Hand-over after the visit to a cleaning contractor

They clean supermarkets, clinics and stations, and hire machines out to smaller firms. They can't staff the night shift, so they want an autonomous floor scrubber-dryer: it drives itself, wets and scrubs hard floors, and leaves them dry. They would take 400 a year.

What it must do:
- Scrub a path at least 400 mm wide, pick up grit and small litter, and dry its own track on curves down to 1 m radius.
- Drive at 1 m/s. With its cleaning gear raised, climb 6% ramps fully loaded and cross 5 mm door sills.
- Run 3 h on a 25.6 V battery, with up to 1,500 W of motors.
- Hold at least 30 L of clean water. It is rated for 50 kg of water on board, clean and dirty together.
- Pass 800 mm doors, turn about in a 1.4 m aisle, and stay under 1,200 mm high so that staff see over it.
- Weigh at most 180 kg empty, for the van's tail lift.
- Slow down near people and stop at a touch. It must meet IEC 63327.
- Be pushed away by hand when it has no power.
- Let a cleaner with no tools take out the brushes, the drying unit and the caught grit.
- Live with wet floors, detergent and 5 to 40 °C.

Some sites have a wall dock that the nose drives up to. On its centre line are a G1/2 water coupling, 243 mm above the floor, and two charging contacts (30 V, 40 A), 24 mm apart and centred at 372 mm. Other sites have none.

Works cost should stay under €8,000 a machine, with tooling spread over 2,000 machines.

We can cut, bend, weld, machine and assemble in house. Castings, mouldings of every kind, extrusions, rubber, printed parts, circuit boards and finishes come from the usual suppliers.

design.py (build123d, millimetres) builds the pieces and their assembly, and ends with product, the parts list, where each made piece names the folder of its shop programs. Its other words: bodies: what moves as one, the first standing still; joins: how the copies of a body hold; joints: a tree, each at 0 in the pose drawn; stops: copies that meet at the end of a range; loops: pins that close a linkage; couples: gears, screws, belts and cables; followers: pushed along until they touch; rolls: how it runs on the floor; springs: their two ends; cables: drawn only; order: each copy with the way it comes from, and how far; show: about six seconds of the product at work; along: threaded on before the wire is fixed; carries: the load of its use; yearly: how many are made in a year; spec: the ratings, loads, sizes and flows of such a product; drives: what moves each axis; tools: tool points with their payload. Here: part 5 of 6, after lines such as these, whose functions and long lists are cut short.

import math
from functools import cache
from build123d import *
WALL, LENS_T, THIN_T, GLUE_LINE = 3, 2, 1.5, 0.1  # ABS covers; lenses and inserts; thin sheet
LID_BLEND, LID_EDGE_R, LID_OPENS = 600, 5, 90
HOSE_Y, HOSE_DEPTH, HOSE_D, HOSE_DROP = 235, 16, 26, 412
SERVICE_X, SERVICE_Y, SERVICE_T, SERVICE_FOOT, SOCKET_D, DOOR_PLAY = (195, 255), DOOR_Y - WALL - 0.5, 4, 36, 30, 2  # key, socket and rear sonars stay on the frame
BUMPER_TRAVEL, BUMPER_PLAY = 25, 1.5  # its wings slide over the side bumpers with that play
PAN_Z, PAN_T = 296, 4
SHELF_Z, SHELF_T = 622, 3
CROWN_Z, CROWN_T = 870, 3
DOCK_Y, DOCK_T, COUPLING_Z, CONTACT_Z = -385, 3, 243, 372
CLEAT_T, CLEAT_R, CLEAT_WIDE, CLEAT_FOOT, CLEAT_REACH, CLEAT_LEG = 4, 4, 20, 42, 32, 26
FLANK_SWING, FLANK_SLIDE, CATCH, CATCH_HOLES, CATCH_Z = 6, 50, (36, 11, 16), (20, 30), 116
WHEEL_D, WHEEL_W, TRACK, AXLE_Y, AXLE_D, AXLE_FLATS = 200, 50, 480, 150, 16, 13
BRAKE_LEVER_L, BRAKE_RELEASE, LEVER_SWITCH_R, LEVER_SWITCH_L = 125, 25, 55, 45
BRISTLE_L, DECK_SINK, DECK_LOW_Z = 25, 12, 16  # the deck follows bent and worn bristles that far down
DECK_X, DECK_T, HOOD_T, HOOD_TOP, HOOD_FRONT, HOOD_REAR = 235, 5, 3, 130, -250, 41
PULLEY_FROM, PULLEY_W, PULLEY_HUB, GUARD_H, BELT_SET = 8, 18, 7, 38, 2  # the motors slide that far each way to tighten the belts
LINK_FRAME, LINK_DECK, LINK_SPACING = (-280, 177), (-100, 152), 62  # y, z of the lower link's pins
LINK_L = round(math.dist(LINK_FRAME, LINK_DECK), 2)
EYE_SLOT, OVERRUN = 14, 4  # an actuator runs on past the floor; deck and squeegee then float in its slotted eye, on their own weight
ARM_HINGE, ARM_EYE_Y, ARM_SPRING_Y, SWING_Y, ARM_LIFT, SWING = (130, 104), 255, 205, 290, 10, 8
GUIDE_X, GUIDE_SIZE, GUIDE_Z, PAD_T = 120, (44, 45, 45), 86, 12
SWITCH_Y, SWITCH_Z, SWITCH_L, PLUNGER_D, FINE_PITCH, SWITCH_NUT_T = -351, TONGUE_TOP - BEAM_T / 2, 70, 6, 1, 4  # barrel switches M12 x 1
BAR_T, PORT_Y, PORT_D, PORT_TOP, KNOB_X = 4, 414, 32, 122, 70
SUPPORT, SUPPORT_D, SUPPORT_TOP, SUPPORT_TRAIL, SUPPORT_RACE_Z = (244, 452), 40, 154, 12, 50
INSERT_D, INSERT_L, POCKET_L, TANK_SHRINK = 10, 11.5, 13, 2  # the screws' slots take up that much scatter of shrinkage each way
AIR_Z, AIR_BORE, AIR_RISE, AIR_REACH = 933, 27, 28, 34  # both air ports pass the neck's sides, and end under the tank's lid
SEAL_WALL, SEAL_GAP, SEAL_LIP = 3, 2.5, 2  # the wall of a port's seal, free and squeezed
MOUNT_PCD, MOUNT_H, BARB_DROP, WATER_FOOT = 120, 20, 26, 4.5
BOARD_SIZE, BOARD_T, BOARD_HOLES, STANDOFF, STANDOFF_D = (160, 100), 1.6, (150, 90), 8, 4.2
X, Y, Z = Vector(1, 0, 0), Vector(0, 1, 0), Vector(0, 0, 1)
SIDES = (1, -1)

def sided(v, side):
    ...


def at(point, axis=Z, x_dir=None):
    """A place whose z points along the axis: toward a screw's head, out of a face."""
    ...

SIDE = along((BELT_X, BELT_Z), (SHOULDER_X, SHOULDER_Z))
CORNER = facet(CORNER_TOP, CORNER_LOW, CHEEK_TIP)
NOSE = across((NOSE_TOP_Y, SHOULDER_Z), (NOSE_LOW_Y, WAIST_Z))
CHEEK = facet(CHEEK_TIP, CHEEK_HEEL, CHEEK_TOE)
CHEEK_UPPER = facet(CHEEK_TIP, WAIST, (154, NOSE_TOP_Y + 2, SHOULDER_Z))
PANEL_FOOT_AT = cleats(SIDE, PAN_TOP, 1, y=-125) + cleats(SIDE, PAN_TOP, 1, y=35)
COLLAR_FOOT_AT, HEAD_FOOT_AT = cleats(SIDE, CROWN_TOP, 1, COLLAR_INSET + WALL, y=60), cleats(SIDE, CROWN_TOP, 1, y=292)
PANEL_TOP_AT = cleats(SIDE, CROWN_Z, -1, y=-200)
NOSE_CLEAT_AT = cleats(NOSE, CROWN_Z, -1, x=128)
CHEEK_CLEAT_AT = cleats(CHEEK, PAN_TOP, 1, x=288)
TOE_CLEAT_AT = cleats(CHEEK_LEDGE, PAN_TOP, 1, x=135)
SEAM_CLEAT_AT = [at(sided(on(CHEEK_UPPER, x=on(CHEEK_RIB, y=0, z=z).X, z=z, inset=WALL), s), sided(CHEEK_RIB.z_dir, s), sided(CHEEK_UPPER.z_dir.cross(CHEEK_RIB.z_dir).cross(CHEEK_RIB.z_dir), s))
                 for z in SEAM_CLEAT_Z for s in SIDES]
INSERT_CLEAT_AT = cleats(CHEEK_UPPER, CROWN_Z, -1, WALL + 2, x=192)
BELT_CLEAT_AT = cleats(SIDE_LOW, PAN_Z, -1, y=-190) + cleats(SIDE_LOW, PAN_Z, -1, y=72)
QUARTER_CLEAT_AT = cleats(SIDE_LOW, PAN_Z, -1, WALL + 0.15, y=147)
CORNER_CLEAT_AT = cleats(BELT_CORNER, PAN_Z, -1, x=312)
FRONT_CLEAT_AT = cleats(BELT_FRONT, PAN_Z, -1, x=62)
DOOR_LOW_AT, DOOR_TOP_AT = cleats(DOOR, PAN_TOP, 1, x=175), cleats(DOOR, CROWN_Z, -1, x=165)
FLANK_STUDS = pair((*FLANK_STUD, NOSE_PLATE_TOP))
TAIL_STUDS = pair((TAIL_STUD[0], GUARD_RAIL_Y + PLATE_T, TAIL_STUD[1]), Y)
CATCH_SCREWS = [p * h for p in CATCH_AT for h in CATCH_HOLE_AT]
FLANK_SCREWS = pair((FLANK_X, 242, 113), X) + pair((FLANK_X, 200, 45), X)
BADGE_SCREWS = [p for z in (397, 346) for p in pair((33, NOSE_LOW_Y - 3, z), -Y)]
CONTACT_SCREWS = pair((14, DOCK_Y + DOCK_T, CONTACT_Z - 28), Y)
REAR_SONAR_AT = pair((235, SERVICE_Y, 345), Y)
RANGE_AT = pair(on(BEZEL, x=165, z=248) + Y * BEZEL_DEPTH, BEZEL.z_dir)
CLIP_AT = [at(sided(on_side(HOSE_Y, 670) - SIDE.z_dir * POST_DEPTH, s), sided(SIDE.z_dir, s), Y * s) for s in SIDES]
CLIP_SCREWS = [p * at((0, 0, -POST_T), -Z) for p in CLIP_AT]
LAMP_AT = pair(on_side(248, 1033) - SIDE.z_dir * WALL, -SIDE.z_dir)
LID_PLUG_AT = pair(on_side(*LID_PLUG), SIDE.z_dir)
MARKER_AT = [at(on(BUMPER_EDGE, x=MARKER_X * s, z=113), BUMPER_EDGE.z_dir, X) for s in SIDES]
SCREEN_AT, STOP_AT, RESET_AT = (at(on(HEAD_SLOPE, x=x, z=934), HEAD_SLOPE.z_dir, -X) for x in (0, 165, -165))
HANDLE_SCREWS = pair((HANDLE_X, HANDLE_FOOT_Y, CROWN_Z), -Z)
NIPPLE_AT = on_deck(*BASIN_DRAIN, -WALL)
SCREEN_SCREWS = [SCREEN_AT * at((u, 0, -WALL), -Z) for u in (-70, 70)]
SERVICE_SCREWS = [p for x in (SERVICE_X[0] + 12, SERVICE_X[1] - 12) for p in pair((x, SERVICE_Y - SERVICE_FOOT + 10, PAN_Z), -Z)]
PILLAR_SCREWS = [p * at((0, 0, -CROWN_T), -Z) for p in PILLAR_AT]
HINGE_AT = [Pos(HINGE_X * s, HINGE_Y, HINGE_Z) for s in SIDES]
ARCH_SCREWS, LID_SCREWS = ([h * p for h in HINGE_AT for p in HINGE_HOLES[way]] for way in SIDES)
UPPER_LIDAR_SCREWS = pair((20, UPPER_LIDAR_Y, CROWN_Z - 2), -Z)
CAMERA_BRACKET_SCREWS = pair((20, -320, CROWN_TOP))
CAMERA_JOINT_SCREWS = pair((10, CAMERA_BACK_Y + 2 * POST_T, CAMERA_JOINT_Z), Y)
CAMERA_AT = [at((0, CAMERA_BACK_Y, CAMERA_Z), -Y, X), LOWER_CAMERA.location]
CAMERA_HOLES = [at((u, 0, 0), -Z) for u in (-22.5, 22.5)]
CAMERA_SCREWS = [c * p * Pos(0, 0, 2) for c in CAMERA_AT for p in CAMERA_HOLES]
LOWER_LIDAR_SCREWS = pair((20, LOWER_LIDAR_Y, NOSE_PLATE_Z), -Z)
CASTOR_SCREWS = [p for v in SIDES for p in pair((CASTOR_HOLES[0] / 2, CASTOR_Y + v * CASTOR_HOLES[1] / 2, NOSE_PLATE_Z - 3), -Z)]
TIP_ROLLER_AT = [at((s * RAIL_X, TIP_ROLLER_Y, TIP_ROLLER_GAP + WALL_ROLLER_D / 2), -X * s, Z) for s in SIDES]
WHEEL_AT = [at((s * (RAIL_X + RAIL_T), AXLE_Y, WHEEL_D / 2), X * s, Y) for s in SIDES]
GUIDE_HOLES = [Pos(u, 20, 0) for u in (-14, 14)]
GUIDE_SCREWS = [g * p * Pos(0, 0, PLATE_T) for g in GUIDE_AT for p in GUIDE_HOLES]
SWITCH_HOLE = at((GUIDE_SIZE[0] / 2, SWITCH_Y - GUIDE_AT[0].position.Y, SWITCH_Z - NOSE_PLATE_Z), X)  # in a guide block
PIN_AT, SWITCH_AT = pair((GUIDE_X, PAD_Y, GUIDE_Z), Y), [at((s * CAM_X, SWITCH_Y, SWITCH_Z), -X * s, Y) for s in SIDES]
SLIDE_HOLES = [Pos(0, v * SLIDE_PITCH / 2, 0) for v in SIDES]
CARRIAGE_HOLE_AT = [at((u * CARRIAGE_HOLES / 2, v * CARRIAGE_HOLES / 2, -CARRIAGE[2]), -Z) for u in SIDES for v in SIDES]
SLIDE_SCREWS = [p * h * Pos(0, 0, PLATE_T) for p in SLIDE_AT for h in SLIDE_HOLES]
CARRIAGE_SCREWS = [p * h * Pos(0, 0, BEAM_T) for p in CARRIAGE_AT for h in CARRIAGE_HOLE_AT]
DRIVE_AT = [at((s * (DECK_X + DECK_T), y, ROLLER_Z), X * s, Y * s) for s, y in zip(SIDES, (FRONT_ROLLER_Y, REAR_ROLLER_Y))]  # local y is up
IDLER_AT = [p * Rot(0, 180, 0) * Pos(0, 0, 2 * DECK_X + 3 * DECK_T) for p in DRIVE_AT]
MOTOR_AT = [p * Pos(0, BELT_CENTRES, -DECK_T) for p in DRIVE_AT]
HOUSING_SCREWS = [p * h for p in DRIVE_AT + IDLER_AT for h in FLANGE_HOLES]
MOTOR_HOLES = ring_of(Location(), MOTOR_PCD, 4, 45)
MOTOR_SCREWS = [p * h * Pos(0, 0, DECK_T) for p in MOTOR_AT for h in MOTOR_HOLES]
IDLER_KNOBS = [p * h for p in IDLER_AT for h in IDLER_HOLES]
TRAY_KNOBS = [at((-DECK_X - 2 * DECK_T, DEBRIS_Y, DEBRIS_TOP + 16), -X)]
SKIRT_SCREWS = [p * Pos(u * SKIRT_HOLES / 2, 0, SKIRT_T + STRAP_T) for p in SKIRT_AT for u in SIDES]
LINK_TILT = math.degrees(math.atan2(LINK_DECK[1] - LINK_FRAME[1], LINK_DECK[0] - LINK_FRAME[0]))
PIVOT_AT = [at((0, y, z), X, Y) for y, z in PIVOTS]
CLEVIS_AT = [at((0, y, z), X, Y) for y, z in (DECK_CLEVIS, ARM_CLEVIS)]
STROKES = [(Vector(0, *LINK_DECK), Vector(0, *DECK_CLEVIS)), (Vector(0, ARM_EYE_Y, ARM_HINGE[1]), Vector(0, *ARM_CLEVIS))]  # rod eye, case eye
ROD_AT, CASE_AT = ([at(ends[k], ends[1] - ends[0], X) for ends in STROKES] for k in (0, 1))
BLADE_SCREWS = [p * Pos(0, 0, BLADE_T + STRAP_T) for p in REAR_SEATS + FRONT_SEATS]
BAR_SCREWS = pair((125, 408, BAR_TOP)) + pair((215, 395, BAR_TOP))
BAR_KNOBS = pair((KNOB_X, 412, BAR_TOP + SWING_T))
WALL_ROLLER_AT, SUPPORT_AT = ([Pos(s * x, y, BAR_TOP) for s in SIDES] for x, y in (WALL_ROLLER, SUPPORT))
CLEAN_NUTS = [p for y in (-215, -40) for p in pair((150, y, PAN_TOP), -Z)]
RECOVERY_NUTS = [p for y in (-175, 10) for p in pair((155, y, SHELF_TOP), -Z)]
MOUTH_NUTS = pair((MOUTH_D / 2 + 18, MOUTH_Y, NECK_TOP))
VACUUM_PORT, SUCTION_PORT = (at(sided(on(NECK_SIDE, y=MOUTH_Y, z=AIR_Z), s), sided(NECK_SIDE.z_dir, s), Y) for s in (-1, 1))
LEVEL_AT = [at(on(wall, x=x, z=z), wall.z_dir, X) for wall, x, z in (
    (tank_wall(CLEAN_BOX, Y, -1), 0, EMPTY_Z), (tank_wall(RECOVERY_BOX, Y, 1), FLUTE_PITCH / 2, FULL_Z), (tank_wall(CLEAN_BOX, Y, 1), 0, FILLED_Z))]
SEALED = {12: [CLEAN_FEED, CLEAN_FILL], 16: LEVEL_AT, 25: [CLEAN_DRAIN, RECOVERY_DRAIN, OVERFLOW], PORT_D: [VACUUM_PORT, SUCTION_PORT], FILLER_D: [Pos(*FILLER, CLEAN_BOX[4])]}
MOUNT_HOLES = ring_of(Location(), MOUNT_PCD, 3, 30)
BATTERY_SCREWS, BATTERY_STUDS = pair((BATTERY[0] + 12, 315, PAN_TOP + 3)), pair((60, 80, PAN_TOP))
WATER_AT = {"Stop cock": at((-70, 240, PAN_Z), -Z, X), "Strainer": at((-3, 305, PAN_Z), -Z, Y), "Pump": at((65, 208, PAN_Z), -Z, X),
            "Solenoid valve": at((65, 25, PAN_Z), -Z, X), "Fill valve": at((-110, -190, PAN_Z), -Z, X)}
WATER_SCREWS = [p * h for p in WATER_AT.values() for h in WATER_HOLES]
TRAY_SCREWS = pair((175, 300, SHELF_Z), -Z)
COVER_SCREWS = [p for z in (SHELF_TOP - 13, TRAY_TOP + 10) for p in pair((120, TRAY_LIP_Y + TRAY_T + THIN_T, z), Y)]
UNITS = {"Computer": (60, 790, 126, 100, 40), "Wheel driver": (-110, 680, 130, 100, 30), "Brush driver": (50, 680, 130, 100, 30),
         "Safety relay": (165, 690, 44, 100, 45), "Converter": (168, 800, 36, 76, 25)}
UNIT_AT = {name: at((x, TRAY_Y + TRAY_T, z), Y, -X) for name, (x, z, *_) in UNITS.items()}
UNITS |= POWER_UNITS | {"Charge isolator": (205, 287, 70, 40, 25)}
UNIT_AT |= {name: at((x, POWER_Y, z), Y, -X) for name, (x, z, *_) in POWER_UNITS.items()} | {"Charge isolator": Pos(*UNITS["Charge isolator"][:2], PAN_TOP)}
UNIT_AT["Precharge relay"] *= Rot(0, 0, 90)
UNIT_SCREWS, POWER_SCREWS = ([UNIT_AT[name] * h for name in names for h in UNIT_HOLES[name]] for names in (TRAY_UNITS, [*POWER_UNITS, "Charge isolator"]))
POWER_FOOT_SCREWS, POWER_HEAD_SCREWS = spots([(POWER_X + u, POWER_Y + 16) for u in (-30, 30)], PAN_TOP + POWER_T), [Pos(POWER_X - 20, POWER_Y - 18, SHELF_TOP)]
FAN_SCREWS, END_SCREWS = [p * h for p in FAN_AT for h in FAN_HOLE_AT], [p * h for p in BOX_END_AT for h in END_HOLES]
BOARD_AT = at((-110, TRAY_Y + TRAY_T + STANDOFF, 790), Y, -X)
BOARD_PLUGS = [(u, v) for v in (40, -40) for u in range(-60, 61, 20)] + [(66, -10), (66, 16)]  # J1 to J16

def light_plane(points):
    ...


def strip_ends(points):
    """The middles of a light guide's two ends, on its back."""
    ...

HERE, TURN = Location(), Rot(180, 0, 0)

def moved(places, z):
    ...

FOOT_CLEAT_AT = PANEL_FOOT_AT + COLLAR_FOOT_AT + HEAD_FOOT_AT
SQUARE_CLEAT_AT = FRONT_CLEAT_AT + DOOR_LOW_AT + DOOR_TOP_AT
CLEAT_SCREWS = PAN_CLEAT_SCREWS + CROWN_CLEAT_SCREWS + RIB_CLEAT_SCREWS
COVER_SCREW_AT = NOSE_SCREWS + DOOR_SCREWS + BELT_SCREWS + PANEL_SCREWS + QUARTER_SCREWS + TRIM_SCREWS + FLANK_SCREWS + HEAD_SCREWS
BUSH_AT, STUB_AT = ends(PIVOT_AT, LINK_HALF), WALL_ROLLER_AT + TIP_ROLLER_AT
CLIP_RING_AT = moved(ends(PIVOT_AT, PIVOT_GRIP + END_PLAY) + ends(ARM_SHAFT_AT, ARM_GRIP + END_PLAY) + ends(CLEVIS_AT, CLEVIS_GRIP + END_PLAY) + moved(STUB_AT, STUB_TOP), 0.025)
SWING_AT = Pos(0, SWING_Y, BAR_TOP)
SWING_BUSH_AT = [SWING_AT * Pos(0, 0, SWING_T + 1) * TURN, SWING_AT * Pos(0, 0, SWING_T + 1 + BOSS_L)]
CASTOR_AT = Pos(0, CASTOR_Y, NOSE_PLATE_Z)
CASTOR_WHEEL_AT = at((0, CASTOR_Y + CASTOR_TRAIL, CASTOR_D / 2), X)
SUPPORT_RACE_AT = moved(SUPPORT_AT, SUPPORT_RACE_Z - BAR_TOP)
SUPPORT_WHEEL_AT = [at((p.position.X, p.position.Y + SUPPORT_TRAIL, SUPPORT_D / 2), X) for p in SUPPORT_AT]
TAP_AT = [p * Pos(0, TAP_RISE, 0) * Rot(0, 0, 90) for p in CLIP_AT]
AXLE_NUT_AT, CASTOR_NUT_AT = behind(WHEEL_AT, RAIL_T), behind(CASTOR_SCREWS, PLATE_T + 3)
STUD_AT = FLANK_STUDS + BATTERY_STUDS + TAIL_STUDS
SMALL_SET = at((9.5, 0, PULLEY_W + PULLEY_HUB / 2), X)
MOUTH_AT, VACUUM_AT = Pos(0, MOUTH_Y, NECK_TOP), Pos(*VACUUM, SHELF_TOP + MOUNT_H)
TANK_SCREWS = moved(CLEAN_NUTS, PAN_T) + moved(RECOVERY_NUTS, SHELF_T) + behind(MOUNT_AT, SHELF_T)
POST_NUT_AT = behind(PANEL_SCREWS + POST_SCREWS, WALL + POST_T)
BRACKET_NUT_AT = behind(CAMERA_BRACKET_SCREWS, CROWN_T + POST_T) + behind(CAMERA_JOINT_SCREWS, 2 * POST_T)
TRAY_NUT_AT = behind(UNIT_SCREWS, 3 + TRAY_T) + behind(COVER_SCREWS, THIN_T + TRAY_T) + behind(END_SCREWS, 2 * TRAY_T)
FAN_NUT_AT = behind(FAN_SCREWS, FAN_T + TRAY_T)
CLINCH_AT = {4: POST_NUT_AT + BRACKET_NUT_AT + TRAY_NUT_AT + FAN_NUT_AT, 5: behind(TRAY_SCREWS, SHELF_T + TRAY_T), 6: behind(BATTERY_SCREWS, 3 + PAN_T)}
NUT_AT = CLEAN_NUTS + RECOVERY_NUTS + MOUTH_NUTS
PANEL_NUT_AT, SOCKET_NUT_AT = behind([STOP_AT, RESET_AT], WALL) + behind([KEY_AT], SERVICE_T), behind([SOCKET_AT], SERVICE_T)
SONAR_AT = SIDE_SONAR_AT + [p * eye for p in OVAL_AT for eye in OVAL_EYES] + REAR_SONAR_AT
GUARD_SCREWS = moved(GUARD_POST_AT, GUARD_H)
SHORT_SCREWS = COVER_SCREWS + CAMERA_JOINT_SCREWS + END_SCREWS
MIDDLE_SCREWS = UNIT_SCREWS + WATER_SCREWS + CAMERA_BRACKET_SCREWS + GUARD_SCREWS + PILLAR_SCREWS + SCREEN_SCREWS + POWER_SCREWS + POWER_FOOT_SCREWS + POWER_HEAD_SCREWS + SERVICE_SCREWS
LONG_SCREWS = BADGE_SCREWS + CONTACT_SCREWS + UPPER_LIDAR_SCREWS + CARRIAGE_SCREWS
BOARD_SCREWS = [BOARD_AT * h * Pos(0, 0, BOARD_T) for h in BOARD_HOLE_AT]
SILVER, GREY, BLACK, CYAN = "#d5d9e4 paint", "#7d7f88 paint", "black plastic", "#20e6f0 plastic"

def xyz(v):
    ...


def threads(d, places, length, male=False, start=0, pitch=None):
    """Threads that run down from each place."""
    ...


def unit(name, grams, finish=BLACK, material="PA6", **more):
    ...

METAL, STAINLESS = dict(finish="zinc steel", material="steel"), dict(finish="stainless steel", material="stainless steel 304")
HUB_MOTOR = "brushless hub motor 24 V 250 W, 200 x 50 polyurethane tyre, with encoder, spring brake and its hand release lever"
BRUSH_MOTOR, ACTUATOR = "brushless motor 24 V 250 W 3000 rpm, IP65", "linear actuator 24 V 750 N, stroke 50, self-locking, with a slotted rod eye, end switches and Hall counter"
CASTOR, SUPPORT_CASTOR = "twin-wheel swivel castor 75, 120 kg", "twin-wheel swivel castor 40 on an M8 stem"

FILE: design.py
HINGE, SWITCH = "torque hinge 40 x 60, 6 N m", "sealed ball-plunger limit switch M12 x 1, breaks at 1.5 of 5 mm, two break contacts 24 V 2 A"
SLIDE = "sealed stainless profile rail guide, size 15, rail 100 long and tapped from below, 70 N m static"
VACUUM_MOTOR = "two-stage bypass vacuum motor 24 V 400 W, 16 kPa"
DRAIN_HOSE, COCK = "corrugated drain hose 25 with cuff and quarter-turn shut-off tap", "quarter-turn stop cock, 10 mm barbs"
NECK = threads(22, [HERE], 14, True, pitch=1)
TAPPED = {"Guide block": {"threads": threads(12, [SWITCH_HOLE], GUIDE_SIZE[0], pitch=FINE_PITCH) + threads(5, GUIDE_HOLES, 14)}}
BOUGHT = {
    "Hub stator": unit(HUB_MOTOR, 2600, **METAL, threads=threads(AXLE_D, [HERE], 24, True, 4)),
    "Drive wheel": unit(HUB_MOTOR, 2400, "black rubber", "aluminium"), "Brake lever": unit(HUB_MOTOR, 80, "blackened steel", "steel"),
    "Castor plate": unit(CASTOR, 420, **METAL), "Castor fork": unit(CASTOR, 560, **METAL), "Castor wheel": unit(CASTOR, 300),
    "Brush motor": unit(BRUSH_MOTOR, 1700, "black paint", "aluminium", threads=threads(5, MOTOR_HOLES, 10)), "Brush motor rotor": unit(BRUSH_MOTOR, 600, **METAL),
    "Large pulley": unit("timing pulley HTD 5M, 42 teeth, bore 12", 145, "aluminium", "aluminium", threads=threads(5, [at((30, 0, PULLEY_W / 2), X)], 24)),
    "Small pulley": unit("flanged timing pulley HTD 5M, 14 teeth, with hub, bore 10", 48, **METAL, threads=threads(4, [SMALL_SET], 4.5)),
    "Timing belt": unit("timing belt HTD 385-5M-15", 20, "black rubber", "rubber CR"),
    "Guard post": unit("hexagon spacer M4 x 35, male and female", 10, **METAL, threads=threads(4, [HERE], DECK_T, True) + threads(4, [Pos(0, 0, GUARD_H - WALL)], 10)),
    "Roller brush": unit("roller brush 110 x 460, nylon bristles on a PP core", 1000, "#e8e4d8 plastic"),
    "Actuator case": unit(ACTUATOR, 750, "aluminium", "aluminium"), "Actuator rod": unit(ACTUATOR, 150, "chrome", "steel"),
    "Pivot bush": unit("flanged polymer bush 10 x 12 x 5", 0.5, material="acetal (POM)"), "Swing bush": unit("flanged polymer bush 16 x 18 x 12", 1.2, material="acetal (POM)"),
    "Deck knob": unit("star knob 24 with M5 x 10 stud", 8, threads=threads(5, [HERE], 10, True)),
    "Tank knob": unit("star knob 32 with M6 x 20 stud", 16, threads=threads(6, [HERE], 20, True)),
    "Bar knob": unit("star knob 40 with M8 x 25 stud", 32, threads=threads(8, [HERE], 25, True)),
    "Height knob": unit("star knob 36, tapped M8", 20, threads=threads(8, [Pos(0, 0, 14)], 14)),
    "Support stem": unit(SUPPORT_CASTOR, 60, "blackened steel", "stainless steel 304", threads=threads(8, [Pos(0, 0, SUPPORT_TOP - SUPPORT_RACE_Z - 8)], 88, True)),
    "Support fork": unit(SUPPORT_CASTOR, 45, "stainless steel", "stainless steel 304"), "Support wheel": unit(SUPPORT_CASTOR, 22),
    "Bearing spacer": unit("spacer ring 12.2 x 16 x 9", 6, "stainless steel", "stainless steel 304"), "Hatch peg": unit("weld pin ISO 13918 UT 4 x 6", 0.6, **METAL),
    "Push handle": unit("angled bow handle 20 x 250, tapped M6", 320, "black paint", "aluminium", threads=threads(6, HANDLE_SCREWS, 15, start=CROWN_T)),
    "Reflector": unit("self-adhesive reflector 38 x 12", 0.5, "#b8c8ff plastic", "acrylic"),
    "Guide screw": unit("shoulder screw ISO 7379 8 x 70", 35, **STAINLESS, threads=threads(6, [HERE], 11, True)),
    "Stud": unit("shoulder screw DIN 923 M4 x 4", 2, "stainless steel", "stainless steel 304", threads=threads(4, [HERE], 5, True)),
    "Bumper switch": unit(SWITCH, 35, **STAINLESS, threads=threads(12, [Pos(0, 0, SWITCH_L - 8)], SWITCH_L - 16, True, pitch=FINE_PITCH)), "Switch plunger": unit(SWITCH, 5, **STAINLESS),
    "Lever switch": unit("inductive safety switch M12 x 1, two channels 24 V, senses to 4 mm, IP67", 25, **STAINLESS, threads=threads(12, [Pos(0, 0, SWITCH_NUT_T + 0.5)], 35, True, pitch=FINE_PITCH)),
    "Switch nut": unit("lock nut M12 x 1 for barrel switches, 17 x 4", 4, **STAINLESS, threads=threads(12, [Pos(0, 0, SWITCH_NUT_T)], SWITCH_NUT_T, pitch=FINE_PITCH)),
    "Slide rail": unit(SLIDE, 145, "stainless steel", "stainless steel 420", threads=threads(5, SLIDE_HOLES, 8)),
    "Slide carriage": unit(SLIDE, 180, "stainless steel", "stainless steel 420", threads=threads(4, CARRIAGE_HOLE_AT, 5)),
    "Flank catch": unit("magnet catch 36 x 16 x 11, sealed, neodymium between steel poles, 70 N", 25, material="steel"),
    "Fixed leaf": unit(HINGE, 45, "blackened steel", "steel"), "Lid leaf": unit(HINGE, 35, "blackened steel", "steel"),
    "Lid plug": unit("flush blanking plug 10", 0.2, "#74767e plastic", "ABS"),
    "Lid buffer": unit("conical rubber buffer 30 x 55", 28, "black rubber", "rubber EPDM"),
    "Tank insert": unit("barbed heat-set insert M6 for polyethylene", 5, "stainless steel", "stainless steel 304", threads=threads(6, [HERE], INSERT_L)),
    "Lid spacer": unit("spacer ring 6.6 x 12 x 3.5", 0.3),
    **{f"{name} seal": unit(f"top-hat tank grommet, {d} mm pipe in a {d + 2 * SEAL_GAP:.0f} mm hole", d / 5, "black rubber", "rubber EPDM")
       for name, d in zip(("Water", "Sensor", "Drain", "Air", "Large"), SEALED)},
    "Silencer": unit("snap-in exhaust silencer for a hose of 32 mm bore", 45, material="PP"),
    "Edge trim": unit("edge trim for 2 mm sheet, 600 long", 10, "black rubber", "rubber EPDM"),
    "Filler cap": unit("vented push-on cap for a 40 mm pipe", 10, "black rubber", "rubber EPDM"),
    "Air elbow": unit("push-in hose elbow 32", 24, material="PP"), "Drain elbow": unit("push-in hose elbow 25", 14, material="PP"), "Water elbow": unit("push-in hose elbow 12", 4, material="PP"),
    "Hose cuff": unit("moulded elbow cuff of a suction hose, 32 bore and 40 outside", 55, "black rubber", "rubber EPDM"),
    "Cord grip": unit("stand-off cord grip for a 7 mm cable, M3 stud", 3, threads=threads(3, [HERE], HOOD_T, True)),
    "Float cage": unit("ball float shut-off with washable filter, 40 mm ball, side socket for a 32 mm stub", 90, material="PP"),
    "Debris basket": unit("snap-on debris basket with 4 mm slots, side socket for a 32 mm stub", 45, material="PP"),
    "Overflow pipe": unit("push-in overflow standpipe 25 x 270", 45, material="PP"), "Drain nipple": unit("flanged drain nipple 10", 1, material="ABS"),
    "Level sensor": unit("push-in capacitive level sensor 16, 12 V", 20, material="PP"),
    "Vacuum motor": unit(VACUUM_MOTOR, 1900, "zinc steel", "aluminium", threads=threads(6, moved(MOUNT_HOLES, 8), 8)),
    "Vacuum fan": unit(VACUUM_MOTOR, 600, **METAL),
    "Rubber mount": unit("rubber mount 20 x 20, M6 stud and socket", 16, "black rubber", "rubber NR", threads=threads(6, [Pos(0, 0, 10)], 10) + threads(6, [Pos(0, 0, MOUNT_H + 8)], 8, True)),
    "Strainer": unit("in-line water strainer, 10 mm barbs", 90, material="PP"), "Pump": unit("diaphragm pump 24 V 15 W, 1.5 L/min", 480),
    "Solenoid valve": unit("solenoid valve 24 V 5 W, 10 mm barbs", 160),
    "Fill valve": unit("solenoid inlet valve 24 V 5 W, shut without current, 10 bar, 10 mm barbs", 160),
    "Stop cock": unit(COCK, 35, material="PP"), "Cock handle": unit(COCK, 8, material="PP"),
    "Dock coupling": unit("self-sealing bulkhead water coupling G1/2", 70, "brass", "brass", threads=threads(21, [HERE], 14, True, pitch=1.814)),
    "Coupling nut": unit("back nut G1/2", 15, "brass", "brass", threads=threads(21, [Pos(0, 0, 6)], 6, pitch=1.814)),
    "Drain hose": unit(DRAIN_HOSE, 220, "black rubber", "rubber EPDM"), "Drain tap": unit(DRAIN_HOSE, 25, material="PP"),
    "Box grommet": unit("grommet for a 32 mm hole in 2 mm sheet", 3, "black rubber", "rubber EPDM"),
    "Grommet": unit("grommet for a 40 mm hole in 4 mm plate", 4, "black rubber", "rubber EPDM"),
    "Pan hose grommet": unit("grommet for a 48 mm hole in 4 mm plate", 5, "black rubber", "rubber EPDM"),
    "Shelf hose grommet": unit("grommet for a 48 mm hole in 3 mm plate", 5, "black rubber", "rubber EPDM"),
    "Small grommet": unit("grommet for a 20 mm hole in 5 mm plate", 2, "black rubber", "rubber EPDM"),
    "Crown grommet": unit("grommet for a 20 mm hole in 3 mm plate", 2, "black rubber", "rubber EPDM"),
    "Hose clip": unit("spring clip for a 22 mm hose, tapped M4", 6, threads=threads(4, [at((0, 0, 0), -Z)], 10)),
    "Battery": unit("lithium iron phosphate battery 25.6 V 120 Ah, 150 A, with protection circuit, thermistor and a fused, switched charge port", 26000, "#2b3550 paint", "steel"),
    "Computer": unit("fanless navigation computer 12 V 35 W with Wi-Fi, 4G and IMU", 900, "black paint", "aluminium"),
    "Wheel driver": unit("dual brushless servo driver 24 V 2 x 30 A with two-channel safe torque off, quick-stop and forward-inhibit inputs, CAN", 450, "aluminium", "aluminium"),
    "Brush driver": unit("dual brushless driver 24 V 2 x 20 A with a 25 A vacuum output, CAN", 450, "aluminium", "aluminium"),
    "Contactor": unit("sealed DC contactor 150 A with mirror contact, coil 24 V 3.5 W", 350),
    "Converter": unit("DC converter 24 V to 12 V 8 A", 150, "aluminium", "aluminium"),
    "Fuse holder": unit("covered fuse holder with 150 A main fuse and 10 A control fuse", 110),
    "Fuse block": unit("covered distribution block 150 A with two 70 A fuses and a minus bar", 190),
    "Precharge resistor": unit("aluminium-housed resistor 10 ohm 50 W", 35, "aluminium", "aluminium"),
    "Precharge relay": unit("sealed relay 24 V 10 A with forcibly guided contacts, in a base with a 5 A fuse", 60),
    "Charge isolator": unit("sealed ideal-diode isolator, two inputs 30 V 40 A, with minus stud", 160, "aluminium", "aluminium"),
    "Safety relay": unit("configurable safety relay 24 V: twelve inputs, ten safe outputs (one 6 A, nine 2 A), timers, manual and automatic reset", 260, "#e0b820 plastic"),
    "Cooling fan": unit("axial fan 80 x 20, 12 V 2 W, 60 m3/h", 70),
    "Lidar": unit("2D lidar 12 V 3 W, 25 m", 190, threads=threads(4, [at((u, 0, 0), -Z) for u in (-20, 20)], 8)),
    "Depth camera": unit("stereo depth camera, USB 5 V 2 W", 75, "black paint", "aluminium", threads=threads(3, CAMERA_HOLES, 6)),
    "Sonar": unit("sealed ultrasonic sensor 15, 12 V", 8, "#c4c7d0 plastic"), "Range sensor": unit("infrared range sensor 18, 12 V", 15),
    "Long LED strip": unit("LED strip 12 V 4 W, cyan", 8, CYAN), "Short LED strip": unit("LED strip 12 V 1 W, cyan", 2, CYAN),
    "Corner lamp": unit("LED module 12 V 1 W, cyan", 5), "Marker lamp": unit("LED marker lamp 12 V 0.5 W", 4, "#b8c8ff plastic", "PC"),
    "Contact block": unit("dock contact block, two poles 30 V 40 A", 220, threads=threads(4, BADGE_SCREWS, 9, start=2 * WALL) + threads(4, CONTACT_SCREWS, 12, start=DOCK_T)),
    "Touch screen": unit("7 inch touch screen 12 V 5 W, IP65", 350, threads=threads(4, [at((u, 0, 0), -Z) for u in (-70, 70)], 7)),
    "Stop button": unit("emergency stop button 22 mm, two break contacts 24 V 6 A", 55, "#c0281e plastic", threads=NECK),
    "Reset button": unit("push button 22 mm, one make contact 24 V 2 A", 30, "#2050c0 plastic", threads=NECK),
    "Key switch": unit("key switch 22 mm, 24 V 10 A", 50, threads=NECK),
    "Charging socket": unit("two-pole charging socket 30 mm with cap, 60 V 60 A, IP67", 90, threads=threads(SOCKET_D, [HERE], 14, True, pitch=1.5)),
    "Socket nut": unit("panel nut M30 x 1.5", 12, **METAL, threads=threads(SOCKET_D, [Pos(0, 0, 5)], 5, pitch=1.5)),
    "Panel nut": unit("panel nut M22 x 1", 4, threads=threads(22, [Pos(0, 0, 5)], 5, pitch=1)),
}


def each(name, *numbers):
    """Copies by their numbers; a range stands for all of its numbers."""
    return [f"{name}-{k}" for n in numbers for k in (n if isinstance(n, range) else [n])]


def one(names):
    return [f"{name}-1" for name in names.split(", ")]


def two(names):
    return [f"{name}-{k}" for name in names.split(", ") for k in (1, 2)]


SMALL = {"Cleat screw": CLEAT_SCREWS, "Cover screw": COVER_SCREW_AT, "Short screw": SHORT_SCREWS, "Screw": MIDDLE_SCREWS, "Long screw": LONG_SCREWS,
         "Small screw": BOARD_SCREWS + CAMERA_SCREWS, "Tank screw": TANK_SCREWS, "Hinge screw": ARCH_SCREWS + LID_SCREWS, "Tank insert": NUT_AT,
         "Foot cleat": FOOT_CLEAT_AT, "Square cleat": SQUARE_CLEAT_AT, "Deck knob": IDLER_KNOBS + TRAY_KNOBS, "Sonar": SONAR_AT,
         "Housing screw": HOUSING_SCREWS, "Stud": STUD_AT, "Small clinch nut": CLINCH_AT[4]}


def those(name, places):
    return [f"{name}-{k}" for p in places for k, q in enumerate(SMALL[name], 1) if (p.position - q.position).length < 0.01]


def put(copies, way=Z, travel=60):
    return [{"put": copies, "from": xyz(Vector(way).normalized()), "travel": travel}]


def along_path(copies, *moves):
    return [{"put": copies, "path": [xyz(m) for m in moves]}]


def fit(name, places, travel=30, way=Z, first=1, then=None):
    """Steps for small parts that come in along an axis of their own; those that come from one side go in together."""
    steps = {}
    for copy, p in zip(those(name, places) if name in SMALL else each(name, range(first, first + len(places))), places):
        steps.setdefault(tuple(xyz((p * Pos(way)).position - p.position)), []).append(copy)
    return [step for way, copies in steps.items() for step in (along_path(copies, Vector(way) * travel, then) if then else put(copies, way, travel))]


def sides(names, way, travel=60):
    """A left and a right copy, each from its own side."""
    return [step for copy, s in zip(names, SIDES) for step in put([copy], sided(way, s), travel)]


def group(name, *steps):
    return [{"group": name, "steps": [step for some in steps for step in some]}]


def start(*copies):
    return [{"put": list(copies)}]


def hands(name):
    return [f"Left {name}-1", f"Right {name}-1"]


def joined(kind, *pairs):
    """Each pair is a copy and a list of copies, or two lists that go together in turn."""
    return [[a, b, kind] for first, others in pairs for a, b in zip([first] * len(others) if isinstance(first, str) else first, others)]


def hinge(name, base, moves, place, axis=X, **more):
    return {"name": name, "type": "hinge", "on": base, "moves": moves, "at": xyz(place), "axis": xyz(axis), **more}


def slide(name, base, moves, place, axis, **more):
    return {**hinge(name, base, moves, place, axis, **more), "type": "slide"}


def rise(pivot, eye, case, angle):
    """The actuator's travel that turns an eye about its pivot."""
    arm = (eye - pivot).rotate(Axis.X, angle)
    return round((case - eye).length - (case - pivot - arm).length, 2)


DECK_STROKE = rise(Vector(0, *LINK_FRAME), *STROKES[0], -2 * LINK_TILT)
DECK_OVERRUN = rise(Vector(0, *LINK_FRAME), *STROKES[0], math.degrees(math.asin((LINK_DECK[1] - DECK_SINK - LINK_FRAME[1]) / LINK_L)) - LINK_TILT)
ARM_STROKE = rise(Vector(0, *ARM_HINGE), *STROKES[1], ARM_LIFT)
ROLLERS, HANDS = ("front", "rear"), ("left", "right")
BODIES = {"frame": []}
for k, (roller, hand) in enumerate(zip(ROLLERS, HANDS), 1):
    BODIES[f"{hand} wheel"], BODIES[f"{hand} plunger"] = each("Drive wheel", k), each("Switch plunger", k)
    BODIES[f"{hand} wall roller"], BODIES[f"{hand} support wheel"] = each("Wall roller", k), each("Support wheel", k)
    BODIES[f"{hand} tip roller"], BODIES[f"{hand} support fork"] = each("Wall roller", k + 2), each("Support fork", k)
    BODIES[f"{hand} brake lever"], BODIES[f"{hand} tap"] = each("Brake lever", k), each("Drain tap", k)
    BODIES[f"{roller} roller"] = [f"{n}-{k}" for n in ("Roller brush", "Drive spindle", "Idler spindle", "Drive pin", "Large pulley", "Long set screw")] + each(
        "Spindle clip", k, k + 2) + each("Bearing spacer", k, k + 2) + each("Bearing inner ring", 2 * k - 1, 2 * k, 2 * k + 3, 2 * k + 4)
    BODIES[f"{roller} rotor"] = [f"{n}-{k}" for n in ("Brush motor rotor", "Small pulley", "Short set screw")]
BODIES |= {
    "vacuum fan": one("Vacuum fan"), "castor fork": one("Castor fork"), "castor wheel": one("Castor wheel"), "cock": one("Cock handle"),
    "lower link": ["Link-1", *each("Pivot bush", range(1, 5))], "upper link": ["Link-2", *each("Pivot bush", range(5, 9))],
    "deck": one("Hood, Left end plate, Right end plate, Spray tube, Debris tray, Tray runner, Tray front, Tray end")
    + two("Deck lug, Idler plate, Brush motor, Belt guard, Skirt, Skirt strip, Timing belt, Cord grip")
    + [f"{n}-{k}" for n in ("Skirt screw", "Bearing housing", "Guard post") for k in range(1, 5)] + each("Deck knob", range(1, 6)) + each("Bearing outer ring", range(1, 9))
    + each("Motor screw", range(1, 9)) + those("Housing screw", HOUSING_SCREWS) + those("Screw", GUARD_SCREWS)
    + each("Pivot shaft", 2, 4) + each("Shaft clip", 3, 4, 7, 8),
    "deck actuator": ["Actuator case-1"], "deck rod": ["Actuator rod-1"], "squeegee actuator": ["Actuator case-2"], "squeegee rod": ["Actuator rod-2"],
    "squeegee arm": one("Squeegee arm, Swing boss") + two("Swing bush, Arm shaft, Centring spring") + each("Pivot bush", 9, 10) + each("Shaft clip", range(11, 15)),
    "squeegee": one("Swing post, Post clip, Swing plate, Swing finger, Carrier, Inner bar, Bar plate, Spigot, Rear blade, Front blade, Rear strap, Front strap")
    + two("Roller stub, Bar knob, Support stem, Lock nut, Height knob") + each("Blade screw", range(1, 13)) + each("Bar screw", range(1, 5)) + each("Shaft clip", 19, 20) + ["Hose cuff-1"],
    "bumper": one("Front bumper, Bumper beam, Bumper strip") + two("Bumper pad, Bumper tongue, Slide carriage, Guide screw, Marker lamp, Reflector") + those("Long screw", CARRIAGE_SCREWS),
    "lid": one("Lid, Hinge plate") + two("Lid leaf, Lid plug") + those("Hinge screw", LID_SCREWS),
}

JOINTS = [
    hinge("castor swivel", "frame", "castor fork", CASTOR_AT, Z), hinge("castor roll", "castor fork", "castor wheel", CASTOR_WHEEL_AT),
    hinge("vacuum fan", "frame", "vacuum fan", VACUUM_AT, Z), hinge("lower link", "frame", "lower link", PIVOT_AT[0]), hinge("upper link", "frame", "upper link", PIVOT_AT[2]), hinge("deck", "lower link", "deck", PIVOT_AT[1]),
    hinge("deck actuator", "frame", "deck actuator", CLEVIS_AT[0]), slide("deck lift", "deck actuator", "deck rod", ROD_AT[0], Plane(ROD_AT[0]).z_dir, range=[DECK_OVERRUN, DECK_STROKE]),
    hinge("squeegee arm", "frame", "squeegee arm", PIVOT_AT[4]), hinge("squeegee actuator", "frame", "squeegee actuator", CLEVIS_AT[1]),
    slide("squeegee lift", "squeegee actuator", "squeegee rod", ROD_AT[1], Plane(ROD_AT[1]).z_dir, range=[-OVERRUN, ARM_STROKE]),
    hinge("squeegee swing", "squeegee arm", "squeegee", SWING_AT, Z, range=[-SWING, SWING]),
    slide("bumper", "frame", "bumper", PIN_AT[0], Y, range=[0, BUMPER_TRAVEL]),
    hinge("cock", "frame", "cock", WATER_AT["Stop cock"] * Pos(0, 0, BARB_DROP), Z, range=[0, 90], holds_by=one("Stop cock, Cock handle")),
    hinge("lid", "frame", "lid", HINGE_AT[0], -X, range=[0, LID_OPENS], holds_by=["Fixed leaf-1", "Lid leaf-1"]),
]

for k, (roller, hand) in enumerate(zip(ROLLERS, HANDS)):
    JOINTS += [
        hinge(f"{hand} wheel", "frame", f"{hand} wheel", WHEEL_AT[k]), slide(f"{hand} plunger", "frame", f"{hand} plunger", SWITCH_AT[k], -X * SIDES[k], range=[0, 5]),
        hinge(f"{roller} roller", "deck", f"{roller} roller", DRIVE_AT[k]), hinge(f"{roller} rotor", "deck", f"{roller} rotor", MOTOR_AT[k]),
        hinge(f"{hand} wall roller", "squeegee", f"{hand} wall roller", WALL_ROLLER_AT[k], Z), hinge(f"{hand} tip roller", "frame", f"{hand} tip roller", TIP_ROLLER_AT[k]),
        hinge(f"{hand} support swivel", "squeegee", f"{hand} support fork", SUPPORT_RACE_AT[k], Z),
        hinge(f"{hand} support wheel", f"{hand} support fork", f"{hand} support wheel", SUPPORT_WHEEL_AT[k]),
        hinge(f"{hand} brake lever", "frame", f"{hand} brake lever", WHEEL_AT[k], -X, range=[0, BRAKE_RELEASE], holds_by=[f"Hub stator-{k + 1}", f"Brake lever-{k + 1}"]),
        hinge(f"{hand} tap", "frame", f"{hand} tap", TAP_AT[k], Plane(TAP_AT[k]).z_dir, range=[0, 90], holds_by=[f"Drain hose-{k + 1}", f"Drain tap-{k + 1}"]),
    ]

JOINS = joined(
    "weld",  # MIG fillets on the frame and the arm, TIG on stainless; the beads are left out
    ("Pan-1", two("Rail, Link cheek, Corner post, Cheek rib") + each("Clevis lug", range(1, 5)) + each("Recess cheek", range(1, 5)) + one("Cross member, Dock plate") + hands("post")),
    ("Cross member-1", two("Rail, Arm lug")), ("Nose plate-1", two("Link cheek, Rail")), (two("Rail") * 2, two("Guard rail") + each("Roller stub", 3, 4)),
    ("Shelf-1", hands("post") + two("Corner post") + one("Weir")), ("Crown-1", hands("post") + two("Corner post, Cheek rib") + one("Arch, Slot liner")),
    ("Hood-1", hands("end plate") + two("Deck lug")), ("Spray tube-1", hands("end plate")), ("Squeegee arm-1", one("Swing boss")),
    ("Swing plate-1", one("Swing post, Swing finger")), ("Bar plate-1", one("Spigot") + two("Roller stub")), ("Debris tray-1", one("Tray front, Tray end")),
    ("Tray runner-1", one("Hood") + hands("end plate")), ("Bumper beam-1", two("Bumper pad, Bumper tongue")), ("Hatch-1", two("Hatch peg")),
) + joined(
    "glue",  # Methacrylate; the cleats are bonded while they sit on the frame, so that the seams come out even.
    # Buffers and seals take cyanoacrylate, the bumpers' beam and cleats elastic polyurethane; sensors and lamps are set in silicone, and can be pushed out.
    (hands("panel") * 3, those("Foot cleat", PANEL_FOOT_AT) + two("Top cleat")), ("Collar-1", those("Foot cleat", COLLAR_FOOT_AT) + two("Pillar, Lid buffer, Collar bead") + one("Basin, Neck seal, Filler seal")),
    ("Basin-1", one("Drain nipple")), (hands("post") * 2, two("Shoulder band, Band end")), ("Control cover-1", one("Vent gasket")), ("Rear door-1", one("Vent hood")),
    (one("Service panel, Sonar bracket"), those("Sonar", REAR_SONAR_AT)),
    ("Head-1", those("Foot cleat", HEAD_FOOT_AT) + two("Lamp lens, Lamp rim, Corner lamp")), (hands("cheek") * 6, two("Cheek cleat, Toe cleat, Corner insert, Oval pod") + each("Seam cleat", range(1, 5))),
    (two("Corner insert"), two("Insert cleat")), (two("Side belt"), two("Belt cleat")), (hands("flank") * 2, hands("flank cleat") + two("Seam strip")),
    ("Front belt-1", those("Square cleat", FRONT_CLEAT_AT) + two("Corner cleat, Magnet") + hands("bezel")), (hands("bezel"), two("Range sensor")),
    ("Nose-1", one("Camera pod") + two("Long light, Short light")), (two("Long light, Short light"), two("Long LED strip, Short LED strip")),
    (hands("panel") + each("Oval pod", 1, 1, 2, 2), each("Sonar", range(1, 7))), ("Front bumper-1", one("Bumper beam, Bumper strip") + two("Marker lamp, Reflector")),
    ("Lid-1", one("Hinge plate") + two("Lid plug")),
) + joined(
    "press",
    (each("Link", 1, 1, 1, 1, 2, 2, 2, 2) + each("Squeegee arm", 1, 1), each("Pivot bush", range(1, 11))), ("Swing boss-1", two("Swing bush")),
    (each("Box end", 1, 1, 2, 2), those("Small clinch nut", FAN_NUT_AT)), (two("Drive spindle"), two("Drive pin")),
    (each("Drive spindle", 1, 1, 2, 2) + each("Idler spindle", 1, 1, 2, 2), each("Bearing inner ring", range(1, 9))),
    ("Control tray-1", each("Standoff", range(1, 5)) + two("Clinch nut") + those("Small clinch nut", TRAY_NUT_AT)), ("Pan-1", two("Large clinch nut")),
    (hands("post") * 6, those("Small clinch nut", POST_NUT_AT)), ("Camera bracket-1", those("Small clinch nut", BRACKET_NUT_AT)),
    ("Filler pipe-1", ["Filler cap-1", "Large seal-1"]), ("Spigot-1", one("Hose cuff")),
    ("Clean tank-1", those("Tank insert", CLEAN_NUTS)), ("Recovery tank-1", those("Tank insert", RECOVERY_NUTS + MOUTH_NUTS)),
) + joined(
    "snap",
    ([c for c in each("Pivot shaft", range(1, 6)) + two("Arm shaft, Clevis pin") for _ in SIDES] + each("Roller stub", range(1, 5)), each("Shaft clip", range(1, 23))),
    (two("Drive spindle, Idler spindle"), each("Spindle clip", range(1, 5))), ("Swing post-1", one("Post clip")), (two("Air elbow"), one("Float cage, Debris basket")),
    (each("Box end", 1, 1, 2, 2), each("Box grommet", range(1, 5))), ("Drain seal-3", one("Overflow pipe")), ("Crown-1", one("Crown grommet")),
    ("Pan-1", each("Grommet", range(1, 5)) + two("Pan hose grommet") + one("Silencer")), ("Nose plate-1", two("Small grommet")), ("Shelf-1", two("Shelf hose grommet")),
    ("Control tray-1", two("Edge trim")), ("Clean tank-1", one("Drain seal, Sensor seal") + two("Water seal") + ["Large seal-1", "Drain seal-3", "Sensor seal-3"]),
    ("Recovery tank-1", two("Air seal") + ["Drain seal-2", "Sensor seal-2"]),
    (two("Water seal, Sensor seal, Drain seal, Air seal"), two("Water elbow, Level sensor, Drain elbow, Air elbow")),
) + joined("clamp", (two("Hose clip"), two("Drain hose"))) + joined("magnet", ("Hatch-1", two("Magnet")), (hands("flank cleat"), two("Flank catch")))


def clips(*numbers):
    return [step for k in numbers for step in fit("Shaft clip", CLIP_RING_AT[k - 1:k], 14, -X, k)]


def spindle_unit(k):
    """Each bearing is pressed onto the spindle by its inner ring; the housing slips on between the two."""
    place, spindle = (DRIVE_AT + IDLER_AT)[k - 1], two("Drive spindle, Idler spindle")[k - 1]
    out = Plane(place).z_dir
    rings = [[f"Bearing {ring} ring-{n}" for ring in ("outer", "inner")] for n in (2 * k - 1, 2 * k)]
    return group(f"spindle {k}", start(spindle), put(rings[0], out, 60), put([f"Bearing spacer-{k}"], out, 60), put([f"Bearing housing-{k}"], out, 60), put(rings[1], out, 40),
                 fit("Spindle clip", [place], 25, -X, k))


def roller_drive(k):
    out, n = Plane(DRIVE_AT[k]).z_dir, k + 1
    return (spindle_unit(n) + put([f"@spindle {n}"], out, 70) + fit("Housing screw", HOUSING_SCREWS[3 * k:3 * n]) + put([f"Drive pin-{n}"], Plane(DRIVE_AT[k]).x_dir, 44)
            + along_path([f"Brush motor-{n}", f"Brush motor rotor-{n}"], -out * 39, Z * 100) + fit("Motor screw", MOTOR_SCREWS[4 * k:4 * n], first=4 * k + 1)
            + put([f"Large pulley-{n}"], out, 25) + put([f"Long set screw-{n}"], Plane(DRIVE_AT[k]).x_dir, 30)
            + group(f"belt {n}", start(f"Small pulley-{n}"), along_path([f"Timing belt-{n}"], Z * 80, out * 30)) + put([f"@belt {n}"], out, 30) + put([f"Short set screw-{n}"], Z, 15)
            + put(each("Guard post", 2 * n - 1, 2 * n), out, 30) + put([f"Belt guard-{n}"], out, 45))


def roller_idler(k):
    out, n = Plane(IDLER_AT[k]).z_dir, k + 1
    unit_steps = group(f"idler {n}", start(f"Idler plate-{n}"), spindle_unit(n + 2), put([f"@spindle {n + 2}"], out, 60), fit("Housing screw", HOUSING_SCREWS[3 * k + 6:3 * n + 6]))
    return put([f"Roller brush-{n}"], out, 490) + unit_steps + put([f"@idler {n}"], out, 60) + fit("Deck knob", IDLER_KNOBS[2 * k:2 * n])


def clinched(name, copy, places):
    """A sheet with its M4 nuts, which are pressed in before it is fitted."""
    return group(name, start(copy), fit("Small clinch nut", places, 8))


def box_end(k):
    n, out = k + 1, X * SIDES[k]
    return group(f"box end {n}", start(f"Box end-{n}"), fit("Small clinch nut", FAN_NUT_AT[2 * k:2 * n], 8), put(each("Box grommet", 2 * n - 1, 2 * n), -out, 12),
                 put([f"Cooling fan-{n}"], out), fit("Fan screw", FAN_SCREWS[2 * k:2 * n], first=2 * k + 1)) + put([f"@box end {n}"], out)


def cleated(*kinds):
    """Cleats, and their screws through the plate."""
    steps = []
    for name, places in kinds:
        steps += fit(name, places, 60, -X)
        for p in places:
            screw = min(CLEAT_SCREWS, key=lambda q: ((p * Pos(CLEAT_REACH, 0, 0)).position - q.position).length)
            steps += fit("Cleat screw", [screw], 12, then=Y * 80 if p in HEAD_FOOT_AT else Plane(p).x_dir * -60 if p in COLLAR_FOOT_AT else None)
    return steps


def link(k):
    return group(f"link {k}", start(f"Link-{k}"), fit("Pivot bush", BUSH_AT[4 * k - 4:4 * k], first=4 * k - 3)) + along_path([f"@link {k}"], Y * 45, -Z * 280)


def actuator(k):
    return put([f"Actuator case-{k}", f"Actuator rod-{k}"], -Z, 280) + along_path([f"Clevis pin-{k}"], -X * 33, Y * 35 * SIDES[k - 1], -Z * 280) + clips(13 + 2 * k, 14 + 2 * k)


def shaft(k):
    return put([f"Pivot shaft-{k}"], X, 160) + clips(2 * k - 1, 2 * k)


def side_covers(k):
    n, s, hand = k + 1, SIDES[k], HANDS[k].title()
    cheek, panel, out = sided(CHEEK.z_dir, s), sided(SIDE.z_dir, s), X * s
    return (put([f"Corner insert-{n}"], sided(CHEEK_UPPER.z_dir, s))
            + group(f"cheek {n}", start(f"{hand} cheek-1"), put([f"Oval pod-{n}"], -cheek), fit("Sonar", SONAR_AT[2 * n:2 * n + 2])) + put([f"@cheek {n}"], cheek)
            + put([f"Corner trim-{n}"], sided(CORNER.z_dir, s)) + put([f"Side belt-{n}"], out) + put([f"{hand} panel-1"], panel) + fit("Sonar", SONAR_AT[k:n])
            + put([f"{hand} quarter-1"], out) + put([f"Shoulder band-{n}", f"Band end-{n}"], panel) + put([f"Drain hose-{n}", f"Drain tap-{n}"], panel, 80)
            + group(f"flank {n}", start(f"{hand} flank cleat-1"), put([f"{hand} flank-1"], out), put([f"Seam strip-{n}"], -Y), fit("Cover screw", FLANK_SCREWS[k::2], 12))
            + [{**along_path([f"@flank {n}"], Y.rotate(Axis.Z, -s * FLANK_SWING) * FLANK_SLIDE, out * 120)[0], "turn": {"at": xyz(FLANK_STUDS[k]), "axis": xyz(-Z * s), "angle": FLANK_SWING}}])


WELD_FRAME = (
    start("Pan-1") + put(two("Large clinch nut"), -Z, 8) + put(each("Clevis lug", range(1, 5)), -Z) + put(two("Link cheek") + one("Cross member"), -Z, 250) + put(two("Arm lug"), Y)
    + put(two("Rail") + each("Recess cheek", range(1, 5)), -Z, 280) + fit("Roller stub", TIP_ROLLER_AT, first=3)
    + put(one("Nose plate"), -Z) + put(one("Dock plate"), -Y) + sides(two("Guard rail"), X, 200)
    + [step for k, post in enumerate(hands("post")) for step in clinched(f"{HANDS[k]} post", post, POST_NUT_AT[k::2])] + put(["@left post"]) + put(["@right post"])
    + put(one("Shelf"), -Y, 700) + put(one("Weir")) + sides(two("Corner post"), CORNER.z_dir) + put(two("Cheek rib"), -Y) + put(one("Crown")) + put(one("Arch, Slot liner")))
DECK = group(
    "deck", start("Hood-1"), put(two("Deck lug")), sides(hands("end plate"), X), put(one("Spray tube"), X, 500), put(one("Tray runner"), -Z), roller_drive(0), roller_drive(1),
    fit("Screw", GUARD_SCREWS), roller_idler(0), roller_idler(1), group("tray", start("Debris tray-1"), put(one("Tray end")), put(one("Tray front"), -X)), put(["@tray"], -X, 500),
    fit("Deck knob", TRAY_KNOBS), put(two("Skirt"), -Y, 15), put(two("Skirt strip"), -Y, 15), fit("Skirt screw", SKIRT_SCREWS, 15), put(two("Cord grip")))
ARM = group(
    "arm", start("Squeegee arm-1"), put(one("Swing boss")), fit("Swing bush", SWING_BUSH_AT), fit("Pivot bush", BUSH_AT[8:], first=9),
    group("swing", start("Swing plate-1"), put(one("Swing post"), -Z), put(one("Swing finger"))), put(["@swing"], -Z), put(one("Post clip"), -X, 25),
    put(two("Centring spring")), put(["Arm shaft-1"], X, 150), clips(11, 12))
BAR = group(
    "bar", start("Bar plate-1"), put(one("Spigot") + two("Roller stub")), put(two("Support stem, Support fork, Support wheel"), -Z, 90), put(two("Lock nut"), Z, 90), put(two("Height knob")),
    group("blades", start("Inner bar-1"), put(one("Carrier")), put(one("Rear blade"), Y), put(one("Rear strap"), Y), put(one("Front blade"), -Y), put(one("Front strap"), -Y),
          fit("Blade screw", BLADE_SCREWS)),
    put(["@blades"], -Y, 100), fit("Bar screw", BAR_SCREWS), put(two("Wall roller")), clips(19, 20), put(["Hose cuff-1"]))
TANKS = (
    group("recovery tank", start("Recovery tank-1"), fit("Tank insert", RECOVERY_NUTS + MOUTH_NUTS), fit("Air seal", SEALED[PORT_D]), fit("Air elbow", SEALED[PORT_D], 40),
          fit("Sensor seal", LEVEL_AT[1:2], first=2), fit("Level sensor", LEVEL_AT[1:2], 70, first=2),
          along_path(one("Float cage"), Plane(VACUUM_PORT).z_dir * -27, Z * 180), along_path(one("Debris basket"), Plane(SUCTION_PORT).z_dir * -27, Z * 180))
    + put(["@recovery tank"], Z, 500) + fit("Tank screw", moved(RECOVERY_NUTS, SHELF_T))
    + group("vacuum", start("Vacuum motor-1", "Vacuum fan-1"), put(each("Rubber mount", 1, 2, 3), -Z)) + along_path(["@vacuum"], Z * 10, Y * 300) + fit("Tank screw", TANK_SCREWS[-3:])
    + group("clean tank", start("Clean tank-1"), fit("Tank insert", CLEAN_NUTS), put(["Large seal-1"]),
            *(fit("Sensor seal", [LEVEL_AT[k - 1]], first=k) + fit("Level sensor", [LEVEL_AT[k - 1]], 70, first=k) for k in (1, 3)))
    + put(["@clean tank"], Y, 700) + fit("Tank screw", moved(CLEAN_NUTS, PAN_T)) + put(two("Water seal, Drain seal") + ["Drain seal-3"], -Z, 20)
    + put(one("Drain elbow, Overflow pipe") + two("Water elbow"), -Z, 300) + along_path(["Drain elbow-2"], -Z * 18, Y * 320)
    + put(one("Filler pipe"), Z, 420) + put(one("Tank gasket")) + put(two("Lid spacer")) + put(one("Tank lid")) + fit("Tank knob", MOUTH_NUTS)
    + put(one("Stop cock, Cock handle"), -Z) + put(one("Strainer, Pump, Solenoid valve, Fill valve"), -Z) + fit("Screw", WATER_SCREWS) + put(one("Silencer"), Z, 20)
    + put(one("Power panel"), Y, 160) + fit("Screw", POWER_FOOT_SCREWS + POWER_HEAD_SCREWS))
SENSORS = (
    put(two("Pillar") + one("Push handle")) + fit("Handle screw", HANDLE_SCREWS) + fit("Screw", PILLAR_SCREWS) + put(["Lidar-2"], -Y) + fit("Sunk screw", LOWER_LIDAR_SCREWS)
    + clinched("bracket", "Camera bracket-1", BRACKET_NUT_AT) + put(["@bracket"], -Y) + fit("Screw", CAMERA_BRACKET_SCREWS) + put(["Lidar-1"]) + fit("Long screw", UPPER_LIDAR_SCREWS)
    + put(["Depth camera-1"], -Y) + fit("Small screw", CAMERA_SCREWS[:2])
    + group("lower camera", start("Lower camera bracket-1"), fit("Depth camera", CAMERA_AT[1:], first=2), fit("Small screw", CAMERA_SCREWS[2:], 10))
    + put(["@lower camera"], -Z) + fit("Short screw", CAMERA_JOINT_SCREWS) + put(one("Contact block, Dock coupling"), -Y) + put(one("Coupling nut"), Y, 40)
    + fit("Long screw", CONTACT_SCREWS))
BUMPER = (
    fit("Stud", FLANK_STUDS + TAIL_STUDS) + put(two("Flank catch"), -Y) + fit("Catch screw", CATCH_SCREWS)
    + put(two("Guide block"), -Z) + fit("Block screw", GUIDE_SCREWS) + put(two("Bumper spring"), -Y)
    + [step for k in (1, 2) for step in put([f"Slide rail-{k}", f"Slide carriage-{k}"], -Z)] + fit("Slide screw", SLIDE_SCREWS)
    + group("beam", start("Bumper beam-1"), put(two("Bumper pad, Bumper tongue"), Y))
    + group("bumper", start("Front bumper-1"), put(["@beam"], Y, 220), fit("Marker lamp", MARKER_AT), put(two("Reflector") + one("Bumper strip"), -Y))
    + put(["@bumper"], -Y, 220) + fit("Long screw", CARRIAGE_SCREWS) + along_path(two("Guide screw"), Y * 85, -Z * 80)
    + [step for k, s in enumerate(SIDES, 1) for step in (
        group(f"switch {k}", start(f"Bumper switch-{k}", f"Switch plunger-{k}"), put([f"Switch nut-{k}"], X * s, 70)) + along_path([f"@switch {k}"], -X * s * 60, -Z * 80)
        + group(f"lever switch {k}", start(f"Lever switch-{k}"), put([f"Switch nut-{k + 2}"], X * s)) + put([f"@lever switch {k}"], -X * s, 30) + put([f"Switch nut-{k + 4}"], X * s, 30))])
RUNNING_GEAR = (
    put(one("Castor plate, Castor fork, Castor wheel"), -Z) + fit("Castor screw", CASTOR_SCREWS, 120) + fit("Castor nut", CASTOR_NUT_AT, 60, then=-Y * 160)
    + link(2) + shaft(3) + link(1) + shaft(1) + actuator(1) + actuator(2)
    + ARM + put(["@arm"], -Z) + shaft(5) + put(["Arm shaft-2"], X, 145) + clips(13, 14) + DECK + put(["@deck"], -Z, 300) + shaft(2) + shaft(4)
    + [step for k, s in enumerate(SIDES, 1) for step in along_path([f"Hub stator-{k}", f"Drive wheel-{k}", f"Brake lever-{k}"], X * 32 * s, -Z * 220)] + fit("Axle nut", AXLE_NUT_AT)
    + fit("Wall roller", TIP_ROLLER_AT, 40, first=3) + clips(21, 22))
CONTROLS = (
    group("control box", start("Control tray-1"), put(two("Clinch nut"), Z, 20), fit("Small clinch nut", TRAY_NUT_AT, 8), put(each("Standoff", range(1, 5)), -Y), put(two("Edge trim"), Z, 8),
          put(one("Controller board, Computer, Wheel driver, Brush driver, Converter, Safety relay"), Y, 100),
          fit("Small screw", BOARD_SCREWS), fit("Screw", UNIT_SCREWS), box_end(0), box_end(1), fit("Short screw", END_SCREWS))
    + put(one("Fuse holder, Fuse block, Precharge resistor, Precharge relay") + two("Contactor"), Y, 120) + put(one("Charge isolator")) + fit("Screw", POWER_SCREWS[:-2])
    + fit("Screw", POWER_SCREWS[-2:], 40, then=Y * 120)
    + put(["@control box"], Y, 120) + fit("Tray screw", TRAY_SCREWS) + put(one("Control cover"), Y) + fit("Short screw", COVER_SCREWS) + put(one("Vent gasket"), Y) + put(one("Vent filter"), Y)
    + group("service panel", start("Service panel-1"), put(one("Key switch, Charging socket"), Y), fit("Panel nut", PANEL_NUT_AT[2:], 45, first=3), fit("Socket nut", SOCKET_NUT_AT, 45))
    + put(["@service panel"], Y) + put(one("Sonar bracket"), Y) + fit("Screw", SERVICE_SCREWS) + fit("Sonar", REAR_SONAR_AT)
    + fit("Stud", BATTERY_STUDS, 20, then=Y * 300) + put(one("Battery"), Y, 290) + fit("Battery screw", BATTERY_SCREWS))
CLEATS = cleated(("Foot cleat", FOOT_CLEAT_AT), ("Top cleat", PANEL_TOP_AT), ("Nose cleat", NOSE_CLEAT_AT), ("Square cleat", FRONT_CLEAT_AT + DOOR_LOW_AT), ("Cheek cleat", CHEEK_CLEAT_AT),
                 ("Toe cleat", TOE_CLEAT_AT), ("Seam cleat", SEAM_CLEAT_AT), ("Insert cleat", INSERT_CLEAT_AT), ("Belt cleat", BELT_CLEAT_AT), ("Quarter cleat", QUARTER_CLEAT_AT), ("Corner cleat", CORNER_CLEAT_AT))
COVERS = (
    cleated(("Square cleat", DOOR_TOP_AT)) + group("collar", start("Collar-1"), put(one("Neck seal, Filler seal"), -Z), put(one("Basin")), fit("Drain nipple", [NIPPLE_AT]), sides(two("Collar bead"), X))
    + put(["@collar"], Z, 130) + put(one("Filler cap") + two("Lid buffer"))
    + group("lid", start("Lid-1"), fit("Lid plug", LID_PLUG_AT), put(one("Hinge plate"), -Z), put(two("Fixed leaf, Lid leaf"), -Z), fit("Hinge screw", LID_SCREWS))
    + along_path(["@lid"], -Y * 45, Z * 180) + fit("Hinge screw", ARCH_SCREWS, 12, then=Y * 250)
    + group("head", start("Head-1"), sides(two("Lamp lens"), X), sides(two("Lamp rim"), SIDE.z_dir), fit("Corner lamp", LAMP_AT), fit("Touch screen", [SCREEN_AT]), fit("Screw", SCREEN_SCREWS),
            fit("Stop button", [STOP_AT], 50), fit("Reset button", [RESET_AT], 50), fit("Panel nut", PANEL_NUT_AT[:2], 45)) + put(["@head"], Z, 220)
    + group("belt", start("Front belt-1"), put(hands("bezel") + two("Magnet"), -Y, 70), fit("Range sensor", RANGE_AT)) + put(["@belt"], -Y, 200) + group("hatch", start("Hatch-1"), put(two("Hatch peg"), Y)) + put(["@hatch"], -Y)
    + side_covers(0) + side_covers(1)
    + group("nose", start("Nose-1"), put(one("Camera pod") + two("Long light, Short light"), NOSE.z_dir), put(two("Long LED strip, Short LED strip"), Y)) + put(["@nose"], -Y)
    + put(one("Badge"), -Y) + fit("Long screw", BADGE_SCREWS)
    + group("door", start("Rear door-1"), put(one("Vent hood"), Y)) + put(["@door"], Y)
    + fit("Cover screw", [p for p in COVER_SCREW_AT if p not in FLANK_SCREWS], 12))
ORDER = (WELD_FRAME + put(each("Grommet", range(1, 5)) + two("Pan hose grommet, Small grommet, Shelf hose grommet") + one("Crown grommet"), -Z, 12) + SENSORS + fit("Hose clip", CLIP_AT) + fit("Clip screw", CLIP_SCREWS)
         + TANKS + BUMPER + RUNNING_GEAR + CLEATS + CONTROLS + COVERS + BAR + put(["@bar"], Y) + fit("Bar knob", BAR_KNOBS))


def lead(d, *corners, finish="black rubber", bodies=()):
    """A cable or hose along its corners, bent to three diameters; `bodies` carry the first of them, the frame carries the rest."""
    p = [Vector(c.position if isinstance(c, Location) else c) for c in corners]
    ways, carriers = [(b - a).normalized() for a, b in zip(p, p[1:])], [*bodies, *["frame"] * len(p)]
    through = [(0, p[0], ways[0])]
    for k, (a, b) in enumerate(zip(ways, ways[1:]), 1):
        reach = 3.1 * d * math.tan(math.radians(a.get_angle(b)) / 2)
        through += [(k, p[k] - a * reach, a), (k, p[k] + b * reach, b)]
    return {"d": d, "finish": finish, "through": [[carriers[k], xyz(point), xyz(way)] for k, point, way in (*through, (len(p) - 1, p[-1], ways[-1]))]}


def plug(name, u, v):
    """A socket or terminal on the face of a unit."""
    return UNIT_AT[name] * Pos(u, v, UNITS[name][4] + (10 if UNITS[name][2] > 100 else 0))


def header(number):
    return BOARD_AT * Pos(*BOARD_PLUGS[number - 1], BOARD_T)


def strip_end(points, end, side):
    ends_of, inward = strip_ends(points), -light_plane(points).z_dir
    return at(sided(ends_of[end] + (ends_of[1 - end] - ends_of[end]).normalized() * 16 + inward * 2, side), inward)


def tail(place, length, u=0):
    """Where the lead leaves the back of a sensor or a control."""
    return place * Pos(u, 0, -length) * TURN


WATER_Z, AIR_MOUTH = PAN_Z - BARB_DROP, Pos(AIR_REACH, 0, AIR_RISE)
HOSE_ENDS = [p * Pos(0, -HOSE_DROP, 8) for p in CLIP_AT]
